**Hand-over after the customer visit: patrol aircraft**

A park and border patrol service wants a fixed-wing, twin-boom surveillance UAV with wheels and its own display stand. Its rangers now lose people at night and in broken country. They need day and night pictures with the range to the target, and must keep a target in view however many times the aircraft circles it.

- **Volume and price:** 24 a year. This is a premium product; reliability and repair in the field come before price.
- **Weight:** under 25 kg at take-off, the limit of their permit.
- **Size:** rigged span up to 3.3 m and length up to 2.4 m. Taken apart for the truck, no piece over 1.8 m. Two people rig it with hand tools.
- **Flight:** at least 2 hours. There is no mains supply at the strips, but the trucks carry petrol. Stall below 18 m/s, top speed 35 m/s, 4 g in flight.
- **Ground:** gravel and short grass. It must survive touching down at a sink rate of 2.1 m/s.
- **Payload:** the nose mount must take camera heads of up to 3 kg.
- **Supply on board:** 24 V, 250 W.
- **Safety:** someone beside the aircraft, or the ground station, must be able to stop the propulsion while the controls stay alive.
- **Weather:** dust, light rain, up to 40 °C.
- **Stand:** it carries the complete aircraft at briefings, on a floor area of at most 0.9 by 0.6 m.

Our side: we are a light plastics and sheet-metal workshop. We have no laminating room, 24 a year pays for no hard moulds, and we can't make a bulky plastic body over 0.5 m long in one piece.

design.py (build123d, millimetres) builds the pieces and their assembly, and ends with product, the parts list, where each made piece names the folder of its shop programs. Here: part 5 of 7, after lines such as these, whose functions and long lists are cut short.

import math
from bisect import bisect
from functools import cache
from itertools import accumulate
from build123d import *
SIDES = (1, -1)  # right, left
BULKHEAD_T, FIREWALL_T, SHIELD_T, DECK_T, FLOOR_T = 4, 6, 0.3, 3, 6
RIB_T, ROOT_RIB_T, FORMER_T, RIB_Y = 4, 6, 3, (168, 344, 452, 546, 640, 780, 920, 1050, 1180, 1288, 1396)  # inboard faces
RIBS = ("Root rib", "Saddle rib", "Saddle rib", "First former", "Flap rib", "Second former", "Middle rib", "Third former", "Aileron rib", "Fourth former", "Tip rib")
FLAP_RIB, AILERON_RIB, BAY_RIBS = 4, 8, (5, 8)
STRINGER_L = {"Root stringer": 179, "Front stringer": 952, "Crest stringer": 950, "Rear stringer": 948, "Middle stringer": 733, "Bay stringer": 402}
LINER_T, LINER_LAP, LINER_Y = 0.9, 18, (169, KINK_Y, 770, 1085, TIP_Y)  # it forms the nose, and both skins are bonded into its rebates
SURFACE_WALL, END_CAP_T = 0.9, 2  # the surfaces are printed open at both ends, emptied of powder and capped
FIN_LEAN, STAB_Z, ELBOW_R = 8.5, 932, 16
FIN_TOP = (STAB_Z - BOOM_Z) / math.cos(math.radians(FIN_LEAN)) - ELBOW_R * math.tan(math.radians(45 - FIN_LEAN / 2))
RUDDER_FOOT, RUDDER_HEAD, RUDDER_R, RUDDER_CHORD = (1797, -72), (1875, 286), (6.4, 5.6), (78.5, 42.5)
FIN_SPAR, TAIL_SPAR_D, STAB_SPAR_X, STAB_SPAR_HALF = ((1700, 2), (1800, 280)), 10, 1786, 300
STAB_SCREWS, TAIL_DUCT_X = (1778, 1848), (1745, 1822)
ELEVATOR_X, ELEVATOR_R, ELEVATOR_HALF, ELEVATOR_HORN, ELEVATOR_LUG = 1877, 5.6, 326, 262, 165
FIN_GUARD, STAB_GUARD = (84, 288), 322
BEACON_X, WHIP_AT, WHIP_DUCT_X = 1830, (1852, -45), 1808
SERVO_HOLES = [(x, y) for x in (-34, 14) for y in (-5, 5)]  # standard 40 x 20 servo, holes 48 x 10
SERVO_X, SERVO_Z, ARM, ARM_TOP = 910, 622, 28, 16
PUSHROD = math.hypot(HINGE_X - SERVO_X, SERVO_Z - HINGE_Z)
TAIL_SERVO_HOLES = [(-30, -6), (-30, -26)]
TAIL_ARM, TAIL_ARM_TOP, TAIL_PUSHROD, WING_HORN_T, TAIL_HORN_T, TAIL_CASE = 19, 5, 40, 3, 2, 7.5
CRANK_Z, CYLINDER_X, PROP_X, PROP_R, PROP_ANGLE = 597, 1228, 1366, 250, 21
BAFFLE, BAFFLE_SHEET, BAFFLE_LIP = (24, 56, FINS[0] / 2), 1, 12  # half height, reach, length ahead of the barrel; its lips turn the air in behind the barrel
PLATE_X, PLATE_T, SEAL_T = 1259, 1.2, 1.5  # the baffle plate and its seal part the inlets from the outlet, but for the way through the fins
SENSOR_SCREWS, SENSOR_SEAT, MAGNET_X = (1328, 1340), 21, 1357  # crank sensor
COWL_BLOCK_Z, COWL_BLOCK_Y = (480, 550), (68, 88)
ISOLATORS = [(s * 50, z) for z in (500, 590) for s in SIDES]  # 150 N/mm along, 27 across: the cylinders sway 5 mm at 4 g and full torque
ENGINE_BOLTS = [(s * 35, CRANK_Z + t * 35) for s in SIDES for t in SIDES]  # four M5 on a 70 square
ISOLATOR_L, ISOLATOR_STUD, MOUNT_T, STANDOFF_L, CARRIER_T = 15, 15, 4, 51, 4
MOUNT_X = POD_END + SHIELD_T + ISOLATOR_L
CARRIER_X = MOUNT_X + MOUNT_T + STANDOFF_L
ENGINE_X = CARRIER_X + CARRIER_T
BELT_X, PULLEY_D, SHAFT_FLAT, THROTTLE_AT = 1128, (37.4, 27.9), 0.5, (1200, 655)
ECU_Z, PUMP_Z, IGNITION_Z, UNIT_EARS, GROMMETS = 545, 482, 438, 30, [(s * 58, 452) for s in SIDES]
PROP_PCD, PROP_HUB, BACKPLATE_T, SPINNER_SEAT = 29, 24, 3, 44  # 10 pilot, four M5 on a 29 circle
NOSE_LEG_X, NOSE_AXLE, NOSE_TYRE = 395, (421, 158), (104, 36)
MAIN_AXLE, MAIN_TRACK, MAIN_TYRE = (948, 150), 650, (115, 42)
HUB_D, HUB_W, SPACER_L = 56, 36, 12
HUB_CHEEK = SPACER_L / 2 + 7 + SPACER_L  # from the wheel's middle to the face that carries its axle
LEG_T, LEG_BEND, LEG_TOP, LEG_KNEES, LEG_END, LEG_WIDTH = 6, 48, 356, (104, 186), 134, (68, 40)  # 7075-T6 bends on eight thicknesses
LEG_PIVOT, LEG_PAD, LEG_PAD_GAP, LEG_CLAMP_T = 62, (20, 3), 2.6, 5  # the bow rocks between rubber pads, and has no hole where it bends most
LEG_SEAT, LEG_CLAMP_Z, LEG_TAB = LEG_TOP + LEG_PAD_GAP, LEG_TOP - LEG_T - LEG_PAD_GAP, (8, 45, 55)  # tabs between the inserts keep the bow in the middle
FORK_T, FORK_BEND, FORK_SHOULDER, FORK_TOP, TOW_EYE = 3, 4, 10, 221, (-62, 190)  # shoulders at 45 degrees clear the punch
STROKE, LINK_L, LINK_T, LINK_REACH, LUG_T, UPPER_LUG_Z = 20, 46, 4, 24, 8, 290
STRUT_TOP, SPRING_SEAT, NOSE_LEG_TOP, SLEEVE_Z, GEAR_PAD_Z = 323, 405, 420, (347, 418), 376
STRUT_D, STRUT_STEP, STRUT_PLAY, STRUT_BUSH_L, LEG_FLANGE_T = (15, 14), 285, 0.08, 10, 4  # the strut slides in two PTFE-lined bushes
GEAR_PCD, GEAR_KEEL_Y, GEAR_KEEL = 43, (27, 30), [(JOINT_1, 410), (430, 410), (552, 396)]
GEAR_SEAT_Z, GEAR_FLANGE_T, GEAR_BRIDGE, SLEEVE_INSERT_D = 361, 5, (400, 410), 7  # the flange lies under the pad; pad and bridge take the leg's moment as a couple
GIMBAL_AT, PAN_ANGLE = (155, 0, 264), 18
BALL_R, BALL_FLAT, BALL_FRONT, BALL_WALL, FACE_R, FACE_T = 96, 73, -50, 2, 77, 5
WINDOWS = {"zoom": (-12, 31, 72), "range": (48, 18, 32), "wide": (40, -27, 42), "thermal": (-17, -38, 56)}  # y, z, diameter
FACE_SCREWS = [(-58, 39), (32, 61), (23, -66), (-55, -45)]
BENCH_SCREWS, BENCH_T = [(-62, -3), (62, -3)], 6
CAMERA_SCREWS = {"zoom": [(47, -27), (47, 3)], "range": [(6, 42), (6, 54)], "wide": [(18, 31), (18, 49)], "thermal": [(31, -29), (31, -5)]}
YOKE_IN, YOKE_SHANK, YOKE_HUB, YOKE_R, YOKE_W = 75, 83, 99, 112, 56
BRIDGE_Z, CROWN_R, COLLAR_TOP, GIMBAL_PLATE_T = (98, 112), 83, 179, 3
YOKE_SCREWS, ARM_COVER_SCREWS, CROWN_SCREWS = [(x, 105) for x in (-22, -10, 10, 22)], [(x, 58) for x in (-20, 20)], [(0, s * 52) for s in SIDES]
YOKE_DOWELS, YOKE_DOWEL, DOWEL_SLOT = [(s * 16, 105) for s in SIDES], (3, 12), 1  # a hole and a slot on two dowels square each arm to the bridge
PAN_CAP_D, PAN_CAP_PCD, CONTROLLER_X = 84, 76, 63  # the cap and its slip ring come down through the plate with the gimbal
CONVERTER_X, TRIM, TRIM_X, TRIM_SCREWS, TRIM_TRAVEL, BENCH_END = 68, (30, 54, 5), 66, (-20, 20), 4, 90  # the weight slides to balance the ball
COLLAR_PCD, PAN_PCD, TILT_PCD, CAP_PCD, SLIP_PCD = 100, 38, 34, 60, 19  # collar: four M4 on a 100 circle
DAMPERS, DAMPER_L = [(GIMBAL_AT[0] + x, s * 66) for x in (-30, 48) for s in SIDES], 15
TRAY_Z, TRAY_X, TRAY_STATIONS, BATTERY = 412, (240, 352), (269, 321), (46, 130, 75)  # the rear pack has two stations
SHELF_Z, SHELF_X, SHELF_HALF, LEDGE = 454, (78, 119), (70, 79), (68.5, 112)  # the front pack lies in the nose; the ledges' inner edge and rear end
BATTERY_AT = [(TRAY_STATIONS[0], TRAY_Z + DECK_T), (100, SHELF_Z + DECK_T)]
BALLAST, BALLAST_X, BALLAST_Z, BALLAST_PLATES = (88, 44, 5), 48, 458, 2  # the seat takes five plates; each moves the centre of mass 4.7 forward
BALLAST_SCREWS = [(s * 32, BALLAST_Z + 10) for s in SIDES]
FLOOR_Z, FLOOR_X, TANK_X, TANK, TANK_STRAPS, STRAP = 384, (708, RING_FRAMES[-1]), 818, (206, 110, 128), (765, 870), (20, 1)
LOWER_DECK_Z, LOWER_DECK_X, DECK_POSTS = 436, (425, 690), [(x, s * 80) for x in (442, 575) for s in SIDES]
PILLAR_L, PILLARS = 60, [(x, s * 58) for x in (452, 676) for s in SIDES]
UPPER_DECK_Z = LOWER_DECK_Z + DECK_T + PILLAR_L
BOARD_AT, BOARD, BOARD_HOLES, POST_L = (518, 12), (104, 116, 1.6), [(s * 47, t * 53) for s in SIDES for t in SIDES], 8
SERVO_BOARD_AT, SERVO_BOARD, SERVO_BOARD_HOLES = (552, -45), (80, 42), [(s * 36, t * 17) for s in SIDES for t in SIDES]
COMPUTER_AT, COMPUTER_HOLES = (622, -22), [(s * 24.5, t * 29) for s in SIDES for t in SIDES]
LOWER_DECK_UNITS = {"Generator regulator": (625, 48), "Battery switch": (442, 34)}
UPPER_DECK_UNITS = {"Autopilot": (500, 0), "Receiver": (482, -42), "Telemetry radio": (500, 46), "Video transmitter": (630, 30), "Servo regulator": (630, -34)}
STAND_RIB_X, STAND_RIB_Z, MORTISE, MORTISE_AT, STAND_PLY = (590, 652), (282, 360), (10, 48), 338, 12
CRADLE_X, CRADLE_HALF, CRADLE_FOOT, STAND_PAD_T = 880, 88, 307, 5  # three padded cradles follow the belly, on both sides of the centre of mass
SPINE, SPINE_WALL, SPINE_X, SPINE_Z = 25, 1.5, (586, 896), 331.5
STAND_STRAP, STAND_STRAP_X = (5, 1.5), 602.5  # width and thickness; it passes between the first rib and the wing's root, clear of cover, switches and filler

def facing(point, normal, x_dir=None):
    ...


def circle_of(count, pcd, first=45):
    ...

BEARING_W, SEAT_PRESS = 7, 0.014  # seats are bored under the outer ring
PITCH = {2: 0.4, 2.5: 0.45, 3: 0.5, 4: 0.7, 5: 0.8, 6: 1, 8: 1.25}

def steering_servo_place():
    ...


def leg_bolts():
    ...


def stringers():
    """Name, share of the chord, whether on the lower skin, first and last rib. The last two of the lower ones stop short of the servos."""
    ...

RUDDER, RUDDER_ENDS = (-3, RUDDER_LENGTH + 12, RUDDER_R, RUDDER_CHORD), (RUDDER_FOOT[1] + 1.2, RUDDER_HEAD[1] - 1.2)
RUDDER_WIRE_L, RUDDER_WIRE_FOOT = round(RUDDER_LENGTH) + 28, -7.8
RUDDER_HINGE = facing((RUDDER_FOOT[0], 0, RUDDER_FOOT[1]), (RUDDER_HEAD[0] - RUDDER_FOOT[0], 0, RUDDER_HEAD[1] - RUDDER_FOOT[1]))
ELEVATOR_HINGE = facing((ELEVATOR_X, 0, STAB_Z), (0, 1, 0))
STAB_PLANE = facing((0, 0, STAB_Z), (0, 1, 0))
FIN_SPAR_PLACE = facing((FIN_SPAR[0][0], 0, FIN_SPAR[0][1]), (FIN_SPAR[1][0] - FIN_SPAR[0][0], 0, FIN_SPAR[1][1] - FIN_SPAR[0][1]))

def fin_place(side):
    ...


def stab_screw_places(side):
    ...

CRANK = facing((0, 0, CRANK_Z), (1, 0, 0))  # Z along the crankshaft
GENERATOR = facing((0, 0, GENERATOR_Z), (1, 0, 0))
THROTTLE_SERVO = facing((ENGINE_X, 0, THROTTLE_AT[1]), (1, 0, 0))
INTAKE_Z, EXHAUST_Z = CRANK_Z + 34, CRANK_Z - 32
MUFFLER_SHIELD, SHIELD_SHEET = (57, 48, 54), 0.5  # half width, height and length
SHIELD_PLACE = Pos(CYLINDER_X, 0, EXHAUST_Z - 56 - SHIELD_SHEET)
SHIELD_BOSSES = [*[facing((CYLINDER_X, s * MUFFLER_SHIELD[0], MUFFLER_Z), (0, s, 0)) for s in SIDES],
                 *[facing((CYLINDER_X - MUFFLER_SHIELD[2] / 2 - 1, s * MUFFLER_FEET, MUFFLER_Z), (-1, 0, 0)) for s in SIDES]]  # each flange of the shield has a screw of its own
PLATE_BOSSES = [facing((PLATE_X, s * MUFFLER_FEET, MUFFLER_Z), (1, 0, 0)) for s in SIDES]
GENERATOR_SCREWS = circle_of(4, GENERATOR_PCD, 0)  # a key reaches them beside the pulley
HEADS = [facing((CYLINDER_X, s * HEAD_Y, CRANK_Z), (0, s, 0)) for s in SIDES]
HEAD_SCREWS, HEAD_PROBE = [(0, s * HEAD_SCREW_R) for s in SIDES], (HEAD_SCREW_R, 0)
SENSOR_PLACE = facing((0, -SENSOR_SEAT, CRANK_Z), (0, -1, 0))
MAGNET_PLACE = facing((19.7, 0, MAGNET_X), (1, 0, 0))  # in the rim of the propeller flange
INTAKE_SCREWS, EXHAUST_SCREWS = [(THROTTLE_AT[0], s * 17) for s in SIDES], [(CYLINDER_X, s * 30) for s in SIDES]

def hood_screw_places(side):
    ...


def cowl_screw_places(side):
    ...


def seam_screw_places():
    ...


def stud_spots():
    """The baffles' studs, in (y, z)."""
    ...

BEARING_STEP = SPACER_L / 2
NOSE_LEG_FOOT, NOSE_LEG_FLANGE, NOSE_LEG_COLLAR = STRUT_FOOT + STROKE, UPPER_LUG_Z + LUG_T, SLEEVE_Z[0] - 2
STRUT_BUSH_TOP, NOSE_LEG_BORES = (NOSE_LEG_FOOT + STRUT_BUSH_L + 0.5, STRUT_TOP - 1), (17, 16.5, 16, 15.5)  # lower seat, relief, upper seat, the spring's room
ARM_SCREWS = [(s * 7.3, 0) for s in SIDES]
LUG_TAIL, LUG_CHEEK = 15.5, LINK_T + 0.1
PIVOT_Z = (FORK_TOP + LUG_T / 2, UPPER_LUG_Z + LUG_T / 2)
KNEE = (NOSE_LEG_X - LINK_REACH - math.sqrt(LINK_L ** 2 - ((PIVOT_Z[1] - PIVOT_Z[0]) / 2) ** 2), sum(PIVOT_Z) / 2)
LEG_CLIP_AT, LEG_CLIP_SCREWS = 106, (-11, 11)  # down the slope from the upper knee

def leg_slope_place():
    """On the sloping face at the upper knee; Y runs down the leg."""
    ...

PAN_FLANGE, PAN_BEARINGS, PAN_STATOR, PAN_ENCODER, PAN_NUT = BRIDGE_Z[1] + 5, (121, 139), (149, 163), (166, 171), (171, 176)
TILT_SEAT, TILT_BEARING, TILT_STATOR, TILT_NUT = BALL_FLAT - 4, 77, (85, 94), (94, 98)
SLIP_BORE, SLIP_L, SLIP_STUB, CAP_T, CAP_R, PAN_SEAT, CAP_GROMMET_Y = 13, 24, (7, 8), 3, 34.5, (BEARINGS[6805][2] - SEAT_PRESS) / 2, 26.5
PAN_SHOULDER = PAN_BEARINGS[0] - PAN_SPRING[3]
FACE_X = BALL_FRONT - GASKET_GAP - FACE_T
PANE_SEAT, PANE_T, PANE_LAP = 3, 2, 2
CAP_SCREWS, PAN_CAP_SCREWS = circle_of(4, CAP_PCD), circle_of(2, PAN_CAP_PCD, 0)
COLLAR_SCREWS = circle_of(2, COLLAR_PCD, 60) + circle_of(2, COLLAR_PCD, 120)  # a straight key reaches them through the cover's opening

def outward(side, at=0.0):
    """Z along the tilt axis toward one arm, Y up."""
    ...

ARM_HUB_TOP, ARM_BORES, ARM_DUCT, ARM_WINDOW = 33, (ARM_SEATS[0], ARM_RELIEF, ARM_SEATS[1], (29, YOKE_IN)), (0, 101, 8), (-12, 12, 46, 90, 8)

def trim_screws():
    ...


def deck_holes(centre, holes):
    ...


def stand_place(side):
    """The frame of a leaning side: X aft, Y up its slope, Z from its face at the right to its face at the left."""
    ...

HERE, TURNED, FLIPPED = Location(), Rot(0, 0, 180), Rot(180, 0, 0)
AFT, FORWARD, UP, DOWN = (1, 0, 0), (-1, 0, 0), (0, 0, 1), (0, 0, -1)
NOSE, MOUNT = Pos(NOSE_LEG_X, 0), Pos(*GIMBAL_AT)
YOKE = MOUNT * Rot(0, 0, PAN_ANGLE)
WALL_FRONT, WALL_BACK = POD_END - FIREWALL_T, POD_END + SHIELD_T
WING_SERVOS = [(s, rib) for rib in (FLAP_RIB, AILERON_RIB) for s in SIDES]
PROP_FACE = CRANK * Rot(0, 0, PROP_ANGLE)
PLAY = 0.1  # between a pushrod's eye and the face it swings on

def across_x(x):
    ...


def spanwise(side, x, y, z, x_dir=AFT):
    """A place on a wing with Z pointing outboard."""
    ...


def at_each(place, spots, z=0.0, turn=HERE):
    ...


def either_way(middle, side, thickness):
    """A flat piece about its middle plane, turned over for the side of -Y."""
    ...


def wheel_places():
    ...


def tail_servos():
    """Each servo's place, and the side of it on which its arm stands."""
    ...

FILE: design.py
def tail_places():
    fins, servos = [fin_place(s) for s in SIDES], tail_servos()
    pin = lambda x, more=0.0: [at * Pos(x, side * TAIL_ARM, TAIL_ARM_TOP + more) for at, side in servos]
    return {
        **{name: fins for name in ("Fin root", "Fin", "Fin guard", "Fin servo cover")},
        **{name: [HERE] for name in ("Right stabilizer", "Left stabilizer", "Stabilizer servo cover")},
        "Fin spar": [at * FIN_SPAR_PLACE for at in fins],
        "Rudder": [at * RUDDER_HINGE for at in fins],
        "Rudder foot cap": [at * Pos(RUDDER_FOOT[0], 0, RUDDER_ENDS[0]) for at in fins],
        "Rudder head cap": [at * Pos(RUDDER_HEAD[0], 0, RUDDER_ENDS[1] - END_CAP_T) for at in fins],
        "Rudder wire": [at * RUDDER_HINGE * Pos(0, 0, RUDDER_WIRE_FOOT) for at in fins],
        "Lamp fairing": [fin_place(-1)],
        "Tail lamp": [fin_place(-1) * Pos(TAIL_DUCT_X[1] + 4, -19, FIN_TOP + 2)],
        "Stabilizer spar": [STAB_PLANE * Pos(STAB_SPAR_X, 0, -STAB_SPAR_HALF)],
        "Stabilizer guard": [STAB_PLANE, STAB_PLANE * Pos(0, 0, -STAB_GUARD)],
        "Stabilizer screw": stab_screw_places(1) + stab_screw_places(-1),
        "Right elevator": [ELEVATOR_HINGE],
        "Left elevator": [ELEVATOR_HINGE],
        "Elevator cap": [ELEVATOR_HINGE * Pos(0, 0, z) for z0 in (-ELEVATOR_HALF, 0) for z in (z0, z0 + ELEVATOR_HALF - END_CAP_T)],
        "Elevator wire": [ELEVATOR_HINGE * Pos(0, 0, -ELEVATOR_HALF - 16)],
        "Beacon": [Pos(BEACON_X, 0, STAB_Z + 11)],
        "Tail whip": [Pos(*WHIP_AT, STAB_Z + 9.5)],
        "Tail servo": [at for at, _ in servos],
        "Tail servo arm": [at * (HERE if side > 0 else TURNED) for at, side in servos],
        "Tail servo screw": [at * facing((x, side * TAIL_CASE, z), (0, side, 0)) for at, side in servos for x, z in TAIL_SERVO_HOLES],
        "Tail horn": [either_way(at * Pos(TAIL_PUSHROD, 0, TAIL_ARM_TOP - TAIL_HORN_T / 2), side, TAIL_HORN_T) for at, side in servos],
        "Tail pushrod": pin(0, PLAY),
        "Tail arm pin": pin(0),
        "Tail horn pin": pin(TAIL_PUSHROD),
    }

def engine_places():
    hub, front, back = PROP_FACE * Pos(0, 0, PROP_X + BACKPLATE_T), across_x(WALL_FRONT), across_x(WALL_BACK)
    ears = lambda *zs: [(s * UNIT_EARS, z) for z in zs for s in SIDES]
    pulleys = PROP_FACE * Pos(0, 0, BELT_X), GENERATOR * Pos(0, 0, BELT_X)
    return {
        **{name: [HERE] for name in ("Cowl hood", "Right cowl", "Left cowl", "Engine", "Muffler", "Throttle body", "Throttle shaft")},
        "Hood screw": hood_screw_places(1) + hood_screw_places(-1),
        "Cowl screw": cowl_screw_places(1) + cowl_screw_places(-1),
        "Seam screw": seam_screw_places(),
        "Cowl block": [Pos(WALL_BACK, 0, z) * turn for turn in (HERE, FLIPPED) for z in COWL_BLOCK_Z],
        "Cowl block screw": at_each(front, [(s * (COWL_BLOCK_Y[0] + 6), z) for s in SIDES for z in COWL_BLOCK_Z], 0, FLIPPED),
        "Isolator": at_each(back, ISOLATORS),
        "Isolator washer": at_each(front, ISOLATORS, 0, FLIPPED),
        "Isolator nut": at_each(front, ISOLATORS, -1.2, FLIPPED),
        "Isolator screw": at_each(across_x(MOUNT_X), ISOLATORS, MOUNT_T),
        "Engine mount": [across_x(MOUNT_X)],
        "Engine standoff": at_each(across_x(MOUNT_X), ENGINE_BOLTS, MOUNT_T),
        "Engine bolt": at_each(across_x(MOUNT_X), ENGINE_BOLTS, 0, FLIPPED),
        "Engine carrier": [across_x(CARRIER_X)],
        "Crankshaft": [PROP_FACE],
        "Baffle": [at * Pos(0, 0, BAFFLE_SHEET) * FLIPPED for at in HEADS],
        "Baffle screw": [screw for at in HEADS for screw in at_each(at, HEAD_SCREWS, BAFFLE_SHEET)],
        "Baffle stud": at_each(across_x(PLATE_X - BAFFLE_SHEET), stud_spots()),
        "Baffle nut": at_each(across_x(PLATE_X + PLATE_T), stud_spots()),
        "Baffle plate": [across_x(PLATE_X)],
        "Baffle seal": [across_x(PLATE_X + PLATE_T)],
        "Head probe": at_each(HEADS[1], [HEAD_PROBE], BAFFLE_SHEET),
        "Crank sensor": [SENSOR_PLACE],
        "Sensor screw": at_each(SENSOR_PLACE, [(x, 0) for x in SENSOR_SCREWS], 4),
        "Trigger magnet": [PROP_FACE * MAGNET_PLACE],
        "Muffler shield": [SHIELD_PLACE],
        "Shield screw": [at * Pos(0, 0, sheet) for bosses, sheet in ((SHIELD_BOSSES, SHIELD_SHEET), (PLATE_BOSSES, PLATE_T)) for at in bosses],
        "Muffler screw": at_each(HERE, EXHAUST_SCREWS, EXHAUST_Z - 56 - SHIELD_SHEET, FLIPPED),
        "Intake screw": at_each(HERE, INTAKE_SCREWS, INTAKE_Z + 4),
        "Throttle servo": [THROTTLE_SERVO],
        "Servo spline": [THROTTLE_SERVO],
        "Throttle servo screw": at_each(THROTTLE_SERVO, SERVO_HOLES, 2.5),
        "Generator": [GENERATOR],
        "Generator shaft": [GENERATOR],
        "Generator screw": at_each(GENERATOR, GENERATOR_SCREWS, CARRIER_X, FLIPPED),
        "Crank pulley": [pulleys[0]],
        "Generator pulley": [pulleys[1]],
        "Pulley screw": [at * facing((bore / 2 + 5 - SHAFT_FLAT, 0, -6), AFT) for at, bore in zip(pulleys, (10, 6))],
        "Belt": [CRANK * Pos(0, 0, BELT_X)],
        "Spinner plate": [PROP_FACE * Pos(0, 0, PROP_X)],
        "Propeller": [hub],
        "Propeller washer": [hub * Pos(0, 0, PROP_HUB)],
        "Propeller bolt": at_each(hub, circle_of(4, PROP_PCD), PROP_HUB + BACKPLATE_T),
        "Spinner": [hub],
        "Spinner screw": [hub * Pos(0, 0, SPINNER_SEAT)],
        "Engine controller": at_each(front, [(0, ECU_Z)], 0, FLIPPED),
        "Fuel pump": at_each(front, [(0, PUMP_Z)], 0, FLIPPED),
        "Ignition": at_each(back, [(0, IGNITION_Z)]),
        "Unit screw": at_each(front, ears(ECU_Z, PUMP_Z), -2, FLIPPED) + at_each(back, ears(IGNITION_Z), 2),
        "Unit nut": at_each(back, ears(ECU_Z, PUMP_Z)) + at_each(front, ears(IGNITION_Z), 0, FLIPPED),
        "Grommet": at_each(front, GROMMETS[:1]),
        "Harness grommet": at_each(front, GROMMETS[1:]),
    }


def gear_places():
    wheels, legs = wheel_places(), [Pos(MAIN_AXLE[0], 0) * turn for turn in (HERE, TURNED)]
    bearings = [at * turn * Pos(0, 0, BEARING_STEP) for at in wheels for turn in (HERE, FLIPPED)]
    clips, servo, top = [at * leg_slope_place() * Pos(0, LEG_CLIP_AT) for at in legs], steering_servo_place(), NOSE_LEG_TOP + DECK_T
    lug_places = [NOSE * Pos(0, 0, z) * turn * Pos(0, 0, -LUG_T / 2) for z, turn in zip(PIVOT_Z, (HERE, FLIPPED))]
    pivot = NOSE_LEG_X - LINK_REACH
    return {
        "Main gear": legs[:1],
        "Leg pad": [Pos(MAIN_AXLE[0], s * LEG_PIVOT, z) for z in (LEG_SEAT - LEG_PAD[1], LEG_CLAMP_Z) for s in SIDES],
        "Leg clamp": [Pos(MAIN_AXLE[0], s * LEG_PIVOT, LEG_CLAMP_Z - LEG_CLAMP_T) for s in SIDES],
        "Leg bolt": at_each(HERE, leg_bolts(), LEG_CLAMP_Z - LEG_CLAMP_T, FLIPPED),
        "Leg insert": at_each(HERE, leg_bolts(), LEG_CLAMP_Z),
        "Leg clip": clips,
        "Clip screw": [at * Pos(x, 0, 2) for at in clips for x in LEG_CLIP_SCREWS],
        "Clip nut": [at * Pos(x, 0, -LEG_T) * FLIPPED for at in clips for x in LEG_CLIP_SCREWS],
        "Wheel hub": wheels,
        "Main tyre": wheels[:2],
        "Nose tyre": wheels[2:],
        "Wheel bearing inner": bearings,
        "Wheel bearing outer": bearings,
        "Axle spacer": [at * Pos(0, 0, z) for z in (-BEARING_STEP, -HUB_CHEEK) for at in wheels] + [wheels[2] * Pos(0, 0, HUB_CHEEK - SPACER_L)],
        "Axle collar": [at * Pos(0, 0, HUB_CHEEK - SPACER_L) for at in wheels[:2]],
        "Main axle": [at * Pos(0, 0, HUB_CHEEK - SPACER_L + 3) for at in wheels[:2]],
        "Nose axle": [wheels[2] * Pos(0, 0, HUB_CHEEK + FORK_T)],
        "Axle nut": [at * Pos(0, 0, -HUB_CHEEK - t) * FLIPPED for at, t in zip(wheels, (LEG_T, LEG_T, FORK_T))],
        **{name: [NOSE] for name in ("Nose fork", "Nose strut", "Nose leg", "Nose sleeve")},
        "Fork bolt": [NOSE * Pos(0, 0, FORK_TOP - FORK_T) * FLIPPED],
        "Fork screw": [NOSE * Pos(LUG_TAIL, 0, FORK_TOP - FORK_T) * FLIPPED],
        "Sleeve insert": at_each(NOSE, circle_of(4, GEAR_PCD), GEAR_SEAT_Z),
        "Sleeve screw": at_each(NOSE, circle_of(4, GEAR_PCD), GEAR_SEAT_Z - GEAR_FLANGE_T, FLIPPED),
        "Leg bush": [NOSE * Pos(0, 0, z) * turn for z, turn in zip(SLEEVE_Z, (FLIPPED, HERE))],
        "Nose spring": [NOSE * Pos(0, 0, STRUT_TOP)],
        "Guide screw": [NOSE * Pos(0, 0, top)],
        "Steering arm": [NOSE * Pos(0, 0, NOSE_LEG_TOP)],
        "Steering arm screw": at_each(NOSE, ARM_SCREWS, top),
        "Link lug": lug_places,
        "Lug screw": [NOSE * Pos(LUG_TAIL, 0, NOSE_LEG_FLANGE + LEG_FLANGE_T)],
        **{f"{name} strut bush": [NOSE * Pos(0, 0, z)] for name, z in zip(("Lower", "Upper"), STRUT_BUSH_TOP)},
        "Torque link": [spanwise(s, pivot, 0.05, z, (KNEE[0] - pivot, 0, KNEE[1] - z)) for s, z in zip(SIDES, PIVOT_Z)],
        "Pivot pin": [at * facing((-LINK_REACH, LUG_CHEEK, LUG_T / 2), (0, -1, 0)) for at in lug_places],
        "Knee pin": [spanwise(-1, KNEE[0], -LUG_CHEEK, KNEE[1])],
        "Knee nut": [spanwise(1, KNEE[0], LUG_CHEEK, KNEE[1])],
        "Steering servo": [servo],
        "Steering servo arm": [servo * TURNED],
        "Steering servo screw": at_each(servo, SERVO_HOLES, 2.5),
        "Steering pushrod": [NOSE * Pos(0, ARM, top + PLAY)],
        "Steering pin": at_each(NOSE, [(PUSHROD, ARM), (0, ARM)], top),
    }


def gimbal_places():
    arms, top = [YOKE * outward(s) for s in SIDES], COLLAR_TOP + GIMBAL_PLATE_T
    face, cap, damper_z = YOKE * across_x(FACE_X), YOKE_HUB + CAP_T, GIMBAL_AT[2] + COLLAR_TOP - DAMPER_L
    on_arms = lambda spots, z: [at for arm in arms for at in at_each(arm, spots, z)]
    slip_rings = [MOUNT * Pos(0, 0, COLLAR_TOP + CAP_T), arms[0] * Pos(0, 0, cap)]
    camera_seat = lambda name: (3, HERE) if WINDOWS[name][1] > 0 else (-BENCH_T - 3, FLIPPED)
    return {
        **{name: [MOUNT * Pos(0, 0, COLLAR_TOP)] for name in ("Gimbal plate", "Pan cap")},
        "Cap grommet": [MOUNT * Pos(0, s * CAP_GROMMET_Y, COLLAR_TOP) for s in SIDES],
        "Damper": at_each(HERE, DAMPERS, damper_z),
        "Damper insert": at_each(HERE, DAMPERS, damper_z),
        "Damper screw": at_each(HERE, DAMPERS, GIMBAL_AT[2] + top),
        "Gimbal controller": [MOUNT * Pos(CONTROLLER_X, 0, top) * Rot(0, 0, 90)],
        **{name: [MOUNT] for name in ("Pan collar", "Pan stator")},
        "Pan encoder": [MOUNT * Pos(0, 0, PAN_ENCODER[0])],
        "Pan spring": [YOKE * Pos(0, 0, PAN_SHOULDER)],
        "Collar screw": at_each(MOUNT, COLLAR_SCREWS, top),
        **{name: [YOKE] for name in ("Pan shaft", "Pan rotor", "Pan encoder ring", "Pan nut", "Yoke bridge", "Yoke crown", "Ball shell", "Zoom camera", "Rangefinder", "Wide camera", "Thermal camera")},
        **{f"Pan bearing {ring}": [MOUNT * Pos(0, 0, z) for z in PAN_BEARINGS] for ring in ("inner", "outer")},
        **{name: slip_rings for name in ("Slip ring", "Slip ring rotor", "Drive bush")},
        "Slip ring screw": [at for ring in slip_rings for at in at_each(ring, circle_of(2, SLIP_PCD, 0), 2)],
        "Bridge screw": at_each(YOKE, circle_of(4, PAN_PCD), BRIDGE_Z[0] + 7, FLIPPED),
        "Crown screw": at_each(YOKE, CROWN_SCREWS, BRIDGE_Z[1] + 2.5),
        **{name: arms for name in ("Yoke arm", "Arm cover", "Tilt nut")},
        "Yoke dowel": on_arms(YOKE_DOWELS, YOKE_IN - YOKE_DOWEL[1] / 2),
        "Yoke screw": on_arms(YOKE_SCREWS, YOKE_SHANK),
        "Duct sleeve": on_arms([ARM_DUCT[:2]], YOKE_IN),
        "Arm cap": on_arms([(0, 0)], YOKE_HUB),
        "Cap screw": on_arms(CAP_SCREWS, cap) + at_each(MOUNT, PAN_CAP_SCREWS, COLLAR_TOP + CAP_T),
        "Arm cover screw": on_arms(ARM_COVER_SCREWS, YOKE_SHANK + 20),
        "Tilt shaft screw": on_arms(circle_of(4, TILT_PCD), BALL_FLAT),
        **{f"Tilt bearing {ring}": on_arms([(0, 0)], TILT_BEARING) for ring in ("inner", "outer")},
        **{name: arms[:1] for name in ("Idle shaft", "Tilt encoder", "Tilt encoder ring")},
        "Wave spring": [arms[0] * Pos(0, 0, TILT_BEARING + BEARING_W)],
        **{name: arms[1:] for name in ("Tilt shaft", "Tilt stator", "Tilt rotor", "Breather")},
        "Face gasket": [face * Pos(0, 0, FACE_T)],
        "Faceplate": [face],
        "Face screw": at_each(face, FACE_SCREWS, 0, FLIPPED),
        "Bench screw": at_each(face, BENCH_SCREWS, 0, FLIPPED),
        **{f"{name} window": at_each(face, [window[:2]], PANE_SEAT - PANE_T) for name, window in zip(("Zoom", "Rangefinder", "Wide", "Thermal"), WINDOWS.values())},
        "Optical bench": [YOKE * Pos(0, 0, -BENCH_T)],
        "Camera screw": [at for name, spots in CAMERA_SCREWS.items() for at in at_each(YOKE, spots, *camera_seat(name))],
        "Gimbal sensor": [YOKE * Pos(27, 42)],
        "Camera converter": [YOKE * Pos(CONVERTER_X, 0) * Rot(0, 0, 90)],
        "Trim weight": [YOKE * Pos(TRIM_X, 0, -BENCH_T - TRIM[2])],
        "Trim screw": at_each(YOKE, trim_screws(), -BENCH_T - TRIM[2], FLIPPED),
    }


def equipment_places():
    lower, upper, floor = LOWER_DECK_Z + DECK_T, UPPER_DECK_Z + DECK_T, FLOOR_Z + FLOOR_T
    board, computer = deck_holes(BOARD_AT, BOARD_HOLES), deck_holes(COMPUTER_AT, COMPUTER_HOLES)
    servo_board = deck_holes(SERVO_BOARD_AT, SERVO_BOARD_HOLES)
    both_ways = lambda spots, top, deck=LOWER_DECK_Z: at_each(HERE, spots, deck, FLIPPED) + at_each(HERE, spots, top)
    return {
        "Battery tray": [Pos(0, 0, TRAY_Z)],
        "Battery shelf": [Pos(0, 0, SHELF_Z)],
        "Battery": [Pos(x, 0, z) for x, z in BATTERY_AT],
        "Battery strap": [across_x(x) * Pos(0, z) for x, z in BATTERY_AT],
        "Ballast plate": [across_x(BALLAST_X + k * BALLAST[2]) for k in range(BALLAST_PLATES)],
        "Ballast insert": at_each(across_x(BALLAST_X), BALLAST_SCREWS),
        "Ballast screw": at_each(across_x(BALLAST_X), BALLAST_SCREWS, BALLAST_PLATES * BALLAST[2]),
        "Floor": [Pos(0, 0, FLOOR_Z)],
        "Tank": [Pos(TANK_X, 0, floor)],
        "Tank strap": [across_x(x) * Pos(0, floor) for x in TANK_STRAPS],
        "Lower deck": [Pos(0, 0, LOWER_DECK_Z)],
        "Upper deck": [Pos(0, 0, UPPER_DECK_Z)],
        "Deck screw": at_each(HERE, DECK_POSTS, lower),
        "Pillar": at_each(HERE, PILLARS, lower),
        "Pillar screw": both_ways(PILLARS, upper),
        "Board post": at_each(HERE, board, lower) + at_each(HERE, servo_board, upper),
        "Board screw": both_ways(board, lower + POST_L + BOARD[2]) + both_ways(servo_board, upper + POST_L + BOARD[2], UPPER_DECK_Z),
        "Power board": [Pos(*BOARD_AT, lower + POST_L)],
        "Servo board": [Pos(*SERVO_BOARD_AT, upper + POST_L)],
        "Computer post": at_each(HERE, computer, lower),
        "Computer screw": both_ways(computer, lower + POST_L + 1.6),
        "Image computer": [Pos(*COMPUTER_AT, lower + POST_L)],
        **{name: [Pos(*spot, lower)] for name, spot in LOWER_DECK_UNITS.items()},
        **{name: [Pos(*spot, upper)] for name, spot in UPPER_DECK_UNITS.items()},
        "Right stand side": [stand_place(1)],
        "Left stand side": [stand_place(-1)],
        **{name: [across_x(x) for x in STAND_RIB_X] for name in ("Stand rib", "Stand pad")},
        **{name: [across_x(CRADLE_X)] for name in ("Stand cradle", "Cradle pad")},
        "Stand spine": [Pos(SPINE_X[0], 0, SPINE_Z)],
        "Stand strap": [across_x(STAND_STRAP_X)],
    }


# ================================================================ Words for the product
NYLON, ABS, PLY, SPRUCE, STAINLESS = "PA12", "ABS", "plywood", "spruce", "stainless steel 304"
ALLOY_5052, ALLOY_6061, ALLOY_7075 = "aluminium 5052-H32", "aluminium 6061-T6", "aluminium 7075-T6"
GREY, OLIVE, DARK, SOOT = "#7d848a paint", "#6b6a55 paint", "#34373a paint", "#161718 paint"
BLACK, PCB, RUBBER, STEEL = "#17181a plastic", "#1c6b3a plastic", "black rubber", "stainless steel"
SERVO, TAIL_SERVO, SMALL_SERVO = "digital servo 40 x 20, 7.4 V 3.6 N m", "digital wing servo 15 mm, 7.4 V 2.4 N m", "digital servo 40 x 20, 7.4 V 0.9 N m"
SERVO_RATING, TAIL_SERVO_RATING, SMALL_SERVO_RATING = (1.2, 3.6, 300), (0.8, 2.4, 300), (0.3, 0.9, 400)  # lasting and stall torque, speed
ENGINE, THROTTLE, ALTERNATOR = "two-stroke petrol motor, flat twin, 50 cc 2.3 kW", "throttle body 18 mm with injector", "brushless generator 24 V 250 W"
PAN_MOTOR, TILT_MOTOR = "frameless torque motor 62 x 14, 24 V", "frameless torque motor 54 x 9, 24 V"
PAN_SENSOR, TILT_SENSOR, SLIP_RING = "absolute ring encoder 64 x 22", "absolute ring encoder 54 x 18", "capsule slip ring 12.4 mm, 18 ways, 2 A"
SWITCH, PUSHROD_M3 = "locking toggle switch 28 V 10 A", "pushrod M3 with two bronze-bushed rod ends"
HAND, WING_SURFACES = {1: "right", -1: "left"}, ("Inner flap", "Outer flap", "Aileron")
SURFACES = (*WING_SURFACES, "Rudder", "Left elevator", "Right elevator")


def made(material, finish=None):
    return {"material": material, **({"finish": finish} if finish else {})}


def bought(name, grams, finish, **more):
    return {"bought": name, "grams": grams, "finish": finish, **more}


def thread(d, start, end, male=False, pitch=None):
    return {"male": male, "d": d, "pitch": pitch or PITCH[d], "from": list(start), "to": list(end)}


def threads(d, spots, z0, z1, male=False, pitch=None):
    return [thread(d, (*p, z0), (*p, z1), male, pitch) for p in spots]


def pulley_thread(bore):
    return [thread(4, (bore / 2 + 5, 0, -6), (bore / 2, 0, -6))]


def plastic_screw(length):
    return bought(f"countersunk thread-forming screw for plastics 3 x {length}", round(0.2 + 0.04 * length, 1), STEEL, threads=threads(3, [(0, 0)], -1.9, -length, True, -1.3))


def link_pin(d, shoulder, length, tip):
    return bought(f"shoulder screw {shoulder} x {length:.0f}, M{d}", round(0.02 * shoulder ** 2 + 0.1 * length, 1), STEEL, threads=threads(d, [(0, 0)], 0, -tip, True))


def thread_at(d, place, depth):
    return thread(d, tuple(place.position), tuple((place * Pos(0, 0, -depth)).position))


ENGINE_THREADS = [*[thread(5, (ENGINE_X, *p), (ENGINE_X + 12, *p)) for p in ENGINE_BOLTS], *threads(4, INTAKE_SCREWS, INTAKE_Z, INTAKE_Z - 10), *threads(5, EXHAUST_SCREWS, EXHAUST_Z, EXHAUST_Z + 12),
                  *[thread_at(3, at * Pos(*p), 7) for at in HEADS for p in HEAD_SCREWS], thread_at(4, HEADS[1] * Pos(*HEAD_PROBE), 8), *[thread_at(3, SENSOR_PLACE * Pos(x, 0), 7) for x in SENSOR_SCREWS]]
CRANK_THREADS = threads(5, circle_of(4, PROP_PCD), PROP_X, PROP_X - 13) + threads(4, [(0, 0)], PROP_X + BACKPLATE_T + PROP_HUB, PROP_X + BACKPLATE_T + PROP_HUB - 14)


def numbers(vector):
    return [round(v, 5) + 0.0 for v in vector]


def spot(place, *local):
    return numbers((place * Pos(*local)).position if local else place.position)


def heading(place, local=UP):
    return numbers((place * Pos(*local)).position - place.position)


def place_of(copy):
    name, number = copy.rsplit("-", 1)
    return PLACES[name][int(number) - 1]


def some(name, *which):
    """Copies of a piece by their numbers, or all of them."""
    return [f"{name}-{k}" for k in which or range(1, len(PLACES[name]) + 1)]


def every(*names):
    return [copy for name in names for copy in some(name)]


def sided(side, *names):
    """The copies of these pieces that lie on one side of the aircraft."""
    return [copy for copy in every(*names) if place_of(copy).position.Y * side > 0]


def joined(how, copies, *others):
    return [[copy, other, how] for copy in copies for other in others]


def paired(how, copies, others):
    return [[copy, other, how] for copy, other in zip(copies, others, strict=True)]


def put(copies, way=None, travel=60):
    """A step of the order; without a way it begins a group."""
    return [{"put": [copies] if isinstance(copies, str) else copies, **({"from": numbers(way), "travel": travel} if way else {})}]


def along(copies, travel=40, local=UP):
    """A step for each copy, which comes along an axis of its own."""
    return [step for copy in copies for step in put(copy, heading(place_of(copy), local), travel)]


def led_in(copy, *moves):
    """A step with several straight moves, from the copy's place outward."""
    return [{"put": [copy], "path": [list(move) for move in moves]}]


def group(name, *steps):
    return [{"group": name, "steps": [step for some_steps in steps for step in some_steps]}]


def hinge(name, on, moves, place, travel=None, local=UP, **more):
    return {"name": name, "type": "hinge", "on": on, "moves": moves, "at": spot(place), "axis": heading(place, local), **({"range": list(travel)} if travel else {}), **more}


# ---------------------------------------------------------------- Linkages: a servo's arm, a pushrod and what it turns form a parallelogram
def caps_of(copy):
    """The caps in the two ends of a control surface."""
    name, n = copy.rsplit("-", 1)
    if name == "Rudder":
        return [f"Rudder {end} cap-{n}" for end in ("foot", "head")]
    cap, k = ("Elevator cap", 1 + name.startswith("Right")) if "elevator" in name else ("Surface cap", 2 * WING_SURFACES.index(name) + int(n))
    return some(cap, 2 * k - 1, 2 * k)


def capped(copy):
    """The first steps of a group: a control surface and its caps."""
    first, second = caps_of(copy)
    return [*put(copy), *along([first], 10, DOWN), *along([second], 10)]


def linkages():
    """Name, servo, arm, pushrod, the pins in the arm and the horn, the copies that turn, their hinge and its axis, range, rated and peak torque, speed."""
    rows = []
    for k, (side, rib) in enumerate(WING_SERVOS, 1):
        flap, n = rib == FLAP_RIB, SIDES.index(side) + 1
        turning = some("Cross pin", *((n, n + 2) if flap else (n + 4,))) + [f"{name}-{n}" for name in (("Inner flap", "Outer flap", "Flap rod") if flap else ("Aileron", "Aileron rod"))]
        rows.append((f"{HAND[side]} {'flap' if flap else 'aileron'}", *[f"Wing {part}-{k}" for part in ("servo", "servo arm", "pushrod", "arm pin", "horn pin")], [*turning, f"Wing horn-{k}"],
                     place_of(turning[-1]), (0, 0, side), (0, 35) if flap else (-20, 20), *SERVO_RATING))
    for k, name in enumerate(("right rudder", "left rudder", "elevator"), 1):
        turning = [f"Rudder-{k}"] if k < 3 else ["Left elevator-1", "Right elevator-1"]
        rows.append((name, *[f"Tail {part}-{k}" for part in ("servo", "servo arm", "pushrod", "arm pin", "horn pin")], [*turning, f"Tail horn-{k}"],
                     place_of(turning[0]), UP, (-25, 25), *TAIL_SERVO_RATING))
    rows.append(("steering", "Steering servo-1", "Steering servo arm-1", "Steering pushrod-1", "Steering pin-1", "Steering pin-2",
                 [*every("Nose leg", "Steering arm", "Steering arm screw", "Nose spring", "Lower strut bush", "Upper strut bush", "Lug screw"), "Link lug-2", "Pivot pin-2"],
                 NOSE * Pos(0, 0, NOSE_LEG_TOP), UP, (-30, 30), *SERVO_RATING))
    return rows


def wheel_parts(k):
    """Of wheel k: what turns, and what stays with the axle."""
    rings = lambda ring: some(f"Wheel bearing {ring}", 2 * k - 1, 2 * k)
    return [f"Wheel hub-{k}", every("Main tyre", "Nose tyre")[k - 1], *rings("outer")], [*rings("inner"), *some("Axle spacer", k, k + 3, *[7] * (k == 3)), f"Axle nut-{k}"]


def mechanism():
    yoke = every("Pan shaft", "Pan rotor", "Pan encoder ring", "Pan nut", "Pan spring", "Pan bearing inner", "Yoke bridge", "Bridge screw", "Yoke crown", "Crown screw", "Yoke arm", "Duct sleeve", "Yoke screw", "Yoke dowel", "Arm cap",
                 "Arm cover", "Arm cover screw", "Tilt bearing outer", "Tilt stator", "Tilt encoder") + ["Slip ring rotor-1", "Drive bush-1", "Slip ring-2", *some("Slip ring screw", 3, 4), *every("Cap screw")[:-2]]
    ball = every("Ball shell", "Tilt shaft", "Idle shaft", "Wave spring", "Tilt shaft screw", "Tilt bearing inner", "Tilt rotor", "Tilt encoder ring", "Tilt nut", "Face gasket", "Faceplate", "Face screw", "Bench screw", *PANES,
                 "Optical bench", *CAMERAS, "Camera screw", "Gimbal sensor", "Camera converter", "Trim weight", "Trim screw", "Breather") + ["Slip ring rotor-2", "Drive bush-2"]
    bodies = {"airframe": [], "yoke": yoke, "ball": ball,
              "propeller": every("Crankshaft", "Trigger magnet", "Crank pulley", "Spinner plate", "Propeller", "Propeller washer", "Propeller bolt", "Spinner", "Spinner screw") + ["Pulley screw-1"],
              "generator": every("Generator shaft", "Generator pulley") + ["Pulley screw-2"],
              "throttle": every("Throttle shaft", "Servo spline")}
    joints = [hinge("pan", "airframe", "yoke", MOUNT), hinge("tilt", "yoke", "ball", YOKE, local=(0, 1, 0)),
              hinge("propeller", "airframe", "propeller", CRANK * Pos(0, 0, PROP_X)), hinge("generator", "airframe", "generator", GENERATOR * Pos(0, 0, ENGINE_X)),
              hinge("throttle", "airframe", "throttle", THROTTLE_SERVO * Pos(0, 0, THROTTLE_AT[0] - ENGINE_X), (0, 80))]
    drives = [{"joint": "pan", "by": ["Pan stator-1", "Pan rotor-1"], "rated": 0.45, "peak": 1.2, "speed": 300},
              {"joint": "tilt", "by": ["Tilt stator-1", "Tilt rotor-1"], "rated": 0.3, "peak": 0.8, "speed": 300},
              {"joint": "propeller", "by": ["Engine-1", "Crankshaft-1"], "rated": 2.7, "peak": 3, "speed": 48000},
              {"joint": "throttle", "by": ["Throttle servo-1", "Servo spline-1"], **dict(zip(("rated", "peak", "speed"), SMALL_SERVO_RATING))}]
    loops = []
    # Every linkage is 1:1, so a joint has its servo's ratings; at 35 m/s the air asks 0.9 N m of a flap's servo and under 0.5 of the others.
    for name, servo, arm, pushrod_copy, arm_pin, horn_pin, turning, place, axis, travel, rated, peak, speed in linkages():
        caps = [cap for copy in turning if copy in every(*SURFACES) for cap in caps_of(copy)]
        bodies |= {name: [*turning, *caps, horn_pin], f"{name} arm": [arm, arm_pin], f"{name} rod": [pushrod_copy]}
        joints += [hinge(name, "airframe", name, place, travel, axis), hinge(f"{name} arm", "airframe", f"{name} arm", place_of(arm), local=axis),
                   hinge(f"{name} rod", f"{name} arm", f"{name} rod", place_of(arm_pin), local=axis)]
        loops.append({"between": [f"{name} rod", name], "at": spot(place_of(horn_pin)), "axis": heading(place, axis)})
        drives.append({"joint": name, "by": [servo, arm], "rated": rated, "peak": peak, "speed": speed})
    bodies |= {"strut": [*every("Nose strut", "Nose fork", "Fork bolt", "Fork screw", "Guide screw", "Nose axle"), "Link lug-1", "Pivot pin-1", *wheel_parts(3)[1]],
               "lower link": ["Torque link-1", "Knee pin-1", "Knee nut-1"], "upper link": ["Torque link-2"]}
    joints += [{"name": "stroke", "type": "slide", "on": "steering", "moves": "strut", "at": spot(NOSE, 0, 0, STRUT_TOP), "axis": list(UP), "range": [0, STROKE]},
               hinge("lower link", "strut", "lower link", place_of("Pivot pin-1")), hinge("upper link", "steering", "upper link", place_of("Pivot pin-2"))]
    loops.append({"between": ["lower link", "upper link"], "at": [KNEE[0], 0, KNEE[1]], "axis": [0, 1, 0]})
    for k, (name, on) in enumerate((("right wheel", "airframe"), ("left wheel", "airframe"), ("nose wheel", "strut")), 1):
        bodies[name] = wheel_parts(k)[0]
        joints.append(hinge(name, on, name, place_of(f"Wheel hub-{k}")))
    return {"bodies": bodies, "joints": joints, "loops": loops, "drives": drives}


PANES, CAMERAS = ("Zoom window", "Rangefinder window", "Wide window", "Thermal window"), ("Zoom camera", "Rangefinder", "Wide camera", "Thermal camera")


# ---------------------------------------------------------------- Joins
def glued(copies, *others):
    return joined("glue", [copies] if isinstance(copies, str) else copies, *others)


def rib_copy(k, n):
    return f"{RIBS[k]}-{n + 2 * RIBS[:k].count(RIBS[k])}"


def stringer_copies(side):
    """Each stringer of a wing with its row."""
    return [pair for name in STRINGER_L for pair in zip(sided(side, name), [row for row in stringers() if row[0] == name])]


def liner_copies(side, n):
    return [f"Root liner-{n}", *[f"{HAND[side].title()} {name} liner-1" for name in ("inner", "middle", "outer")]]

def wing_joins(side, n):
    """No glue comes near a hinge: a flap or aileron is pinned to its rod, and the pin is driven out to change it."""
    hand, one = HAND[side].title(), lambda name: f"{name}-{n}"
    skins, root_skins = ([f"{hand} {face} {name}-1" for face in ("upper", "lower")] for name in ("skin", "root skin"))
    ribs = [rib_copy(k, n) for k in range(len(RIBS))]
    lugs_here, liners = sided(side, "Hinge lug"), liner_copies(side, n)
    return [*glued([*ribs[:FLAP_RIB + 1], one("Boom saddle"), *sided(side, "Spar ring")], one("Spar sleeve")),
            *glued([*sided(side, "Spar ring", "Tip spar ring"), *ribs[FLAP_RIB + 1:AILERON_RIB + 1]], one("Main spar")),
            *glued([*sided(side, "Tip spar ring"), *ribs[AILERON_RIB + 1:]], one("Tip spar")), *glued(one("Joiner buffer"), one("Spar ring")),
            *glued([*ribs[1:3], one("Boom sleeve"), one("Boom carrier")], one("Boom saddle")), *glued([one("Boom sleeve"), one("Carrier ring")], one("Boom carrier")), *glued(one("Boom antenna"), one("Boom sleeve")),
            *glued([*ribs[:2], *lugs_here[:2]], one("Inner rear spar")), *glued([*ribs[2:], *lugs_here[2:]], one("Outer rear spar")),
            *[join for copy, (_, _, lower, first, last) in stringer_copies(side) for join in glued(copy, (skins if first else root_skins)[lower], *ribs[first:last + 1])],
            *[join for liner, y0, y1 in zip(liners, LINER_Y, LINER_Y[1:]) for join in glued(liner, *[copy for copy, y in zip(ribs, RIB_Y) if y0 - 2 < y < y1])],
            *glued([*ribs[:3], liners[0], one("Inner rear spar")], *root_skins), *glued([*ribs[2:], *liners[1:], one("Outer rear spar")], *skins), *glued(f"{hand} probe cuff-1", liners[-1]),
            *glued([*map(one, ("Incidence pin", "Wing tongue"))], one("Root rib")), *glued(sided(side, "Servo frame"), skins[1]),
            *paired("glue", sided(side, "Servo frame"), [one("Flap rib"), one("Aileron rib")]), *paired("glue", sided(side, "Servo mount"), sided(side, "Servo cover")),
            *glued([one("Tip rib"), "Green lamp-1" if side > 0 else "Red lamp-1"], f"{hand} tip-1"), *glued(one("Wing probe"), f"{hand} probe cuff-1"),
            *paired("press", sided(side, "Cross pin"), [*map(one, ("Flap rod", "Flap rod", "Aileron rod"))]),
            *paired("glue", sided(side, "Cross pin"), [*map(one, ("Inner flap", "Outer flap", "Aileron"))]), *glued(one("Aileron"), f"Wing horn-{n + 2}"), *glued(one("Outer flap"), one("Wing horn")),
            *glued([one("Boom insert"), one("Boom ring")], one("Boom")), *paired("glue", sided(side, "Ring pin"), [one("Carrier ring"), one("Boom ring")]),
            *glued([*map(one, ("Boom", "Fin spar", "Fin"))], one("Fin root")), *glued([one("Fin spar"), one("Fin guard")], one("Fin")),
            *glued(one("Rudder"), one("Tail horn")), *glued([one("Stabilizer guard"), "Stabilizer spar-1", "Elevator wire-1", "Beacon-1"], f"{hand} stabilizer-1")]


def joins():
    """Glue is epoxy; flexible methacrylate on ABS and the nose liners, silicone on the baffle's seal, fireproof sealant round the firewall's grommets, retaining compound in the motors' seats. Every screw and ring nut in a metal thread goes in with thread lock."""
    return [*glued("Front bulkhead-1", "Nose tub-1", "Mid tub-1"), *glued("Wing bulkhead-1", "Mid tub-1", "Centre section-1"), *glued(every("Heat shield", "Grommet", "Harness grommet"), "Firewall-1"),
            *glued(every("Leg insert"), "Centre section-1", "Floor-1"), *glued(some("Leg pad", 1, 2), "Centre section-1"), *paired("glue", some("Leg pad", 3, 4), every("Leg clamp")),
            *glued(every("Sleeve insert", "Nose sleeve"), "Mid tub-1"),
            *glued(every("Firewall", "Belly whip", "Fuel vent", "Floor"), "Centre section-1"),
            *glued(every("Nose probe", "Static tube", "Landing lamp", "Air thermometer", "Battery tray", "Battery shelf"), "Nose tub-1"), *glued("Static plug-1", "Static tube-1"),
            *joined("press", every("Damper insert", "Ballast insert"), "Nose tub-1"),  # knurled, and melted in with an iron
            *glued(every("Hatch frame", "Latch keeper", "Mushroom antenna"), "Forward cover-1"),
            *wing_joins(1, 1), *wing_joins(-1, 2), *[join for copy in every(*SURFACES) for join in glued(caps_of(copy), copy)],
            *glued(every("Right stabilizer", "Tail whip"), "Left stabilizer-1"), *glued(["Right elevator-1", "Tail horn-3"], "Left elevator-1"),
            *glued(["Fin-2", "Tail lamp-1"], "Lamp fairing-1"),
            *paired("press", every("Main tyre", "Nose tyre"), every("Wheel hub")), *[join for k in (1, 2, 3) for join in joined("press", wheel_parts(k)[0][2:], f"Wheel hub-{k}")],
            *joined("press", every("Leg bush"), "Nose sleeve-1"), *joined("press", every("Lower strut bush", "Upper strut bush"), "Nose leg-1"),
            *glued("Trigger magnet-1", "Crankshaft-1"), *glued("Baffle seal-1", "Baffle plate-1"), *[join for n, s in enumerate(SIDES, 1) for join in joined("press", sided(s, "Baffle stud"), f"Baffle-{n}")],
            ["Servo spline-1", "Throttle shaft-1", "press"],
            *glued(every("Pan stator", "Pan encoder"), "Pan collar-1"), *joined("press", every("Pan bearing outer"), "Pan collar-1"),
            *glued(every("Pan rotor", "Pan encoder ring"), "Pan shaft-1"), *joined("press", every("Yoke dowel"), "Yoke bridge-1"),
            *paired("press", every("Drive bush"), every("Slip ring rotor")), *paired("press", every("Drive bush"), every("Pan shaft", "Idle shaft")),
            *paired("press", every("Tilt bearing outer"), every("Yoke arm")), *paired("glue", every("Tilt encoder", "Tilt stator", "Duct sleeve"), every("Yoke arm") * 2),
            *paired("glue", every("Tilt encoder ring", "Tilt rotor"), every("Idle shaft", "Tilt shaft")),
            ["Breather-1", "Tilt shaft-1", "press"], *glued(every(*PANES), "Faceplate-1"), *glued("Gimbal sensor-1", "Optical bench-1"),
            # These units sit on double-sided foam tape, and peel off for a change
            *glued("Gimbal controller-1", "Gimbal plate-1"), *glued("Camera converter-1", "Optical bench-1"),
            *glued(every(*UPPER_DECK_UNITS), "Upper deck-1"), *glued(every(*LOWER_DECK_UNITS), "Lower deck-1"),
            # A strap runs through two slots, which carry its pull, and closes on itself with hook and loop; the glue under the deck only keeps it there when open
            *paired("tie", every("Battery strap"), every("Battery")), *paired("glue", every("Battery strap"), every("Battery tray", "Battery shelf")),
            *joined("tie", every("Tank strap"), "Tank-1"), *glued(every("Tank strap"), "Floor-1"),
            *glued(every("Stand rib"), "Right stand side-1", "Left stand side-1"), *glued(every("Stand rib", "Stand cradle"), "Stand spine-1"),
            *paired("glue", every("Stand pad", "Cradle pad"), every("Stand rib", "Stand cradle")),
            *joined("rests", ["Mid tub-1"], *every("Stand pad")), ["Centre section-1", "Cradle pad-1", "rests"],
            *joined("tie", every("Stand strap"), "Mid tub-1", "Stand spine-1")]


# ---------------------------------------------------------------- Order of assembly
def wheel_steps(k):
    turning, still = wheel_parts(k)
    out = heading(place_of(turning[0]))
    return group(f"wheel {k}", put(turning[0]), put(turning[1], out), put([turning[2], still[0]], out, 30), put(still[2], -Vector(out), 30), put([turning[3], still[1]], -Vector(out), 30),
                 put(still[3], -Vector(out), 30), put(f"Axle collar-{k}" if k < 3 else still[4], out, 30))


def main_gear_steps():
    wheels = [step for k, side in enumerate(SIDES, 1) for step in (*put(f"@wheel {k}", (0, side, 0)), *along([f"Main axle-{k}", f"Axle nut-{k}"], 70))]
    return [*wheel_steps(1), *wheel_steps(2), *group("main gear", put("Main gear-1"), along(every("Leg clip", "Clip screw", "Clip nut"), 25), wheels),
            *put(every("Leg insert"), UP, 300), *put(some("Leg pad", 1, 2), DOWN, 20), *put("@main gear", DOWN, 20),
            *[step for n in (1, 2) for step in (*group(f"clamp {n}", put(f"Leg clamp-{n}"), put(f"Leg pad-{n + 2}", UP, 10)), *put(f"@clamp {n}", DOWN, 20))], *put(every("Leg bolt"), DOWN)]


def nose_gear_steps():
    return [*group("sleeve", put("Nose sleeve-1"), along(every("Leg bush"), 20)), *put(every("Sleeve insert"), UP, 200), *put("@sleeve", DOWN, 70), *along(every("Sleeve screw"), 20),
            *group("nose leg", put("Nose leg-1"), put("Nose spring-1", DOWN, 160), put("Upper strut bush-1", DOWN, 80), put("Lower strut bush-1", DOWN, 15),
                   put("Link lug-2", DOWN), along(["Lug screw-1"], 130)), *put("@nose leg", DOWN, 90),
            *put("Steering arm-1", UP, 120), *along(every("Steering arm screw")), *wheel_steps(3),
            *group("strut", put("Nose strut-1"), put("Link lug-1", DOWN, 20), put("Nose fork-1", DOWN, 20), along(every("Fork bolt", "Fork screw"), 20),
                   put("@wheel 3", DOWN, 80), along(["Nose axle-1", "Axle nut-3"], 80)),
            *put("@strut", DOWN, 90), *along(["Guide screw-1"], 120), *put("Torque link-1", FORWARD), *put("Torque link-2", FORWARD), *along(every("Pivot pin", "Knee pin", "Knee nut"), 20),
            *put(every("Steering servo", "Steering servo arm"), UP, 140), *along(every("Steering servo screw", "Steering pushrod", "Steering pin"), 120)]


def gimbal_steps():
    """Each slip ring goes in while the way of its leads is open; they are plugged behind the arms' covers and before the optics close the ball."""
    def arm(n, *units):
        out = heading(place_of(f"Yoke arm-{n}"))
        return [*put(f"Yoke arm-{n}", out), *put([f"Tilt bearing inner-{n}", f"Tilt bearing outer-{n}"], out), *[step for unit in units for step in put(every(*unit), out)], *along([f"Tilt nut-{n}", f"Arm cap-{n}"])]

    def slip_ring(n):
        return [*group(f"slip ring {n}", put([f"Slip ring-{n}", f"Slip ring rotor-{n}"]), along([f"Drive bush-{n}"], 10, DOWN)),
                *put(f"@slip ring {n}", heading(place_of(f"Slip ring-{n}")), 40), *along(some("Slip ring screw", 2 * n - 1, 2 * n), 10)]

    ahead, cap_screws = heading(YOKE, FORWARD), every("Cap screw")
    bearing = lambda n: put([f"Pan bearing inner-{n}", f"Pan bearing outer-{n}"], UP, 70)
    return [*group("optics", put("Optical bench-1"), put(every(*CAMERAS[:2], "Gimbal sensor", "Camera converter"), UP, 70), put(every(*CAMERAS[2:], "Trim weight"), DOWN, 70),
                   along(every("Camera screw", "Trim screw"), 70), put("Face gasket-1", ahead), put("Faceplate-1", ahead), along(every("Bench screw"), 20), put(every(*PANES), ahead, 10)),
            *group("pan cap", put("Pan cap-1"), put(every("Cap grommet"), UP, 10)),
            *group("pan axis", put("Yoke bridge-1"), along(every("Yoke dowel"), 10), put("Pan shaft-1", UP, 10), along(every("Bridge screw"), 25), put("Yoke crown-1", UP, 100), along(every("Crown screw"), 25),
                   put("Pan spring-1", UP, 70), bearing(1), put("Pan collar-1", UP, 70), bearing(2), put(every("Pan stator", "Pan rotor"), UP), put(every("Pan encoder", "Pan encoder ring"), UP), along(["Pan nut-1"], 15),
                   put("@pan cap", UP, 10), along(cap_screws[-2:], 10), slip_ring(1)),
            *group("gimbal", put("Ball shell-1"), along(every("Idle shaft", "Tilt shaft", "Tilt shaft screw", "Breather"), 30), put("@pan axis", UP),
                   arm(1, ["Wave spring"], ["Tilt encoder", "Tilt encoder ring"]), arm(2, ["Tilt stator", "Tilt rotor"]), along(every("Duct sleeve", "Yoke screw") + cap_screws[:-2], 25), slip_ring(2),
                   put("@optics", ahead, 150), along(every("Face screw"), 20), along(every("Arm cover", "Arm cover screw"))),
            *along(every("Damper insert", "Damper"), 20), *group("gimbal plate", put("Gimbal plate-1"), put("Gimbal controller-1", UP, 10)),
            *led_in("@gimbal plate", (0, 0, 5), (20, 0, 0), (0, 0, 170)), *along(every("Damper screw"), 170), *put("@gimbal", DOWN, 70), *along(every("Collar screw"), 170)]


def engine_steps():
    studs = every("Baffle stud")
    return [*[step for n in (1, 2) for step in group(f"baffle {n}", put(f"Baffle-{n}"), put(studs[4 * n - 4:4 * n], FORWARD, 15))],
            *group("muffler", put("Muffler-1"), put("Muffler shield-1", DOWN, 110), along(every("Shield screw")[:4], 10)), *group("baffle plate", put("Baffle plate-1"), put("Baffle seal-1", AFT, 10)),
            *group("engine", put(every("Engine", "Crankshaft")), put("@baffle 1", (0, 1, 0), 75), put("@baffle 2", (0, -1, 0), 75), along(every("Baffle screw", "Head probe"), 20),
                   put("Engine carrier-1", FORWARD), put(every("Generator", "Generator shaft"), AFT, 220), along(every("Generator screw"), 20),
                   put(every("Throttle servo", "Servo spline"), AFT, 40), along(every("Throttle servo screw"), 20), put(every("Throttle body", "Throttle shaft"), AFT, 120), along(every("Intake screw"), 50),
                   put("@baffle plate", AFT, 150), along(every("Baffle nut"), 10), along(every("Trigger magnet", "Crank sensor", "Sensor screw"), 20),
                   put("@muffler", DOWN, 110), along(every("Muffler screw") + every("Shield screw")[4:], 70), put(every("Crank pulley", "Generator pulley"), FORWARD, 30), along(every("Pulley screw"), 10),
                   [{"put": ["Belt-1"], "in_place": "wound"}],  # it slips over the pulleys while the generator is up in its slots
                   put(every("Engine standoff"), FORWARD),
                   group("mount", put("Engine mount-1"), put(every("Isolator"), FORWARD, 10), along(every("Isolator screw"), 15)), put("@mount", FORWARD, 20), along(every("Engine bolt"), 75)),
            *put("@engine", AFT, 40), *along(every("Isolator washer", "Isolator nut"), 15), *put("Right cowl-1", (0, 1, 0), 130), *put("Left cowl-1", (0, -1, 0), 130), *along(every("Cowl screw", "Seam screw"), 25),
            *put("Cowl hood-1", UP, 80), *along(every("Hood screw"), 15), *along(every("Spinner plate", "Propeller", "Propeller washer", "Propeller bolt", "Spinner", "Spinner screw"), 60)]


def avionics_steps():
    four = lambda name, k: every(name)[4 * k:4 * k + 4]
    return [*group("upper deck", put("Upper deck-1"), put(four("Board post", 1) + every(*UPPER_DECK_UNITS), UP, 10), put(four("Board screw", 2), DOWN, 15),
                   put("Servo board-1", UP, 10), put(four("Board screw", 3), UP, 15)),
            *group("avionics", put("Lower deck-1"), put(four("Board post", 0) + every("Pillar", "Computer post", *LOWER_DECK_UNITS), UP, 10),
                   put(four("Pillar screw", 0) + four("Board screw", 0) + four("Computer screw", 0), DOWN, 15), put(every("Power board", "Image computer"), UP, 70),
                   put(four("Board screw", 1) + four("Computer screw", 1), UP, 15), put("@upper deck", UP, 10), put(four("Pillar screw", 1), UP, 15)),
            *led_in("@avionics", (0, 0, 3), (-112, 0, 0), (0, 0, 210)), *put(every("Deck screw"), UP, 120),
            *put("Battery tray-1", UP, 220), *led_in("Battery-2", (0, 0, 1), (60, 0, 0), (0, 0, 170)), *put("Battery-1", UP, 220), {"put": every("Battery strap"), "in_place": "tied"}]


def fuselage_steps():
    return [*put("Centre section-1"), *put("Floor-1", FORWARD, 300), *along(every("Wing socket") + every("Float bush")[:4] + every("Socket screw")[:4], 40),
            *group("firewall", put("Firewall-1"), put("Heat shield-1", AFT, 10), put(every("Cowl block", "Ignition", "Grommet", "Harness grommet"), AFT, 20), put(every("Engine controller", "Fuel pump"), FORWARD, 10),
                   along(every("Cowl block screw", "Unit screw", "Unit nut"), 30)),
            *put("@firewall", AFT), *put("Wing bulkhead-1", FORWARD, 10), *put("Mid tub-1", FORWARD, 10), *put("Front bulkhead-1", FORWARD, 10), *put("Nose tub-1", FORWARD, 10),
            *main_gear_steps(), *nose_gear_steps(),
            *along(every("Nose probe", "Air thermometer", "Belly whip", "Fuel vent", "Filler gasket", "Fuel filler", "Filler screw", "Safety switch", "Master switch"), 30),
            *[step for nut in every("Switch nut") for step in led_in(nut, heading(place_of(nut), (0, 0, 60)), (-90, 0, 0), (0, 0, 190))],
            *put(every("Static tube", "Landing lamp"), FORWARD, 50), *along(["Static plug-1"], 10),
            *[step for copy in every("Ballast insert", "Ballast plate", "Ballast screw") for step in led_in(copy, (110, 0, 0), (0, 0, 200))],
            *led_in("Battery shelf-1", (0, 0, 1), (190, 0, 0), (0, 0, 200)),
            *gimbal_steps(), *avionics_steps(), *led_in("Tank-1", (0, 0, 60), (22, 0, 0), (0, 0, 220)), {"put": every("Tank strap"), "in_place": "tied"}, *engine_steps(),
            *put(every("Side panel", "Round hatch"), (0, -1, 0), 20), *along(every("Panel screw"), 15),
            *group("cover", put("Forward cover-1"), put("Hatch frame-1", DOWN, 120), put("Top hatch-1", UP, 20), along(every("Hatch screw", "Latch keeper", "Mushroom antenna"), 15)),
            *put("@cover", UP, 140), *along(every("Latch", "Latch screw"), 15)]
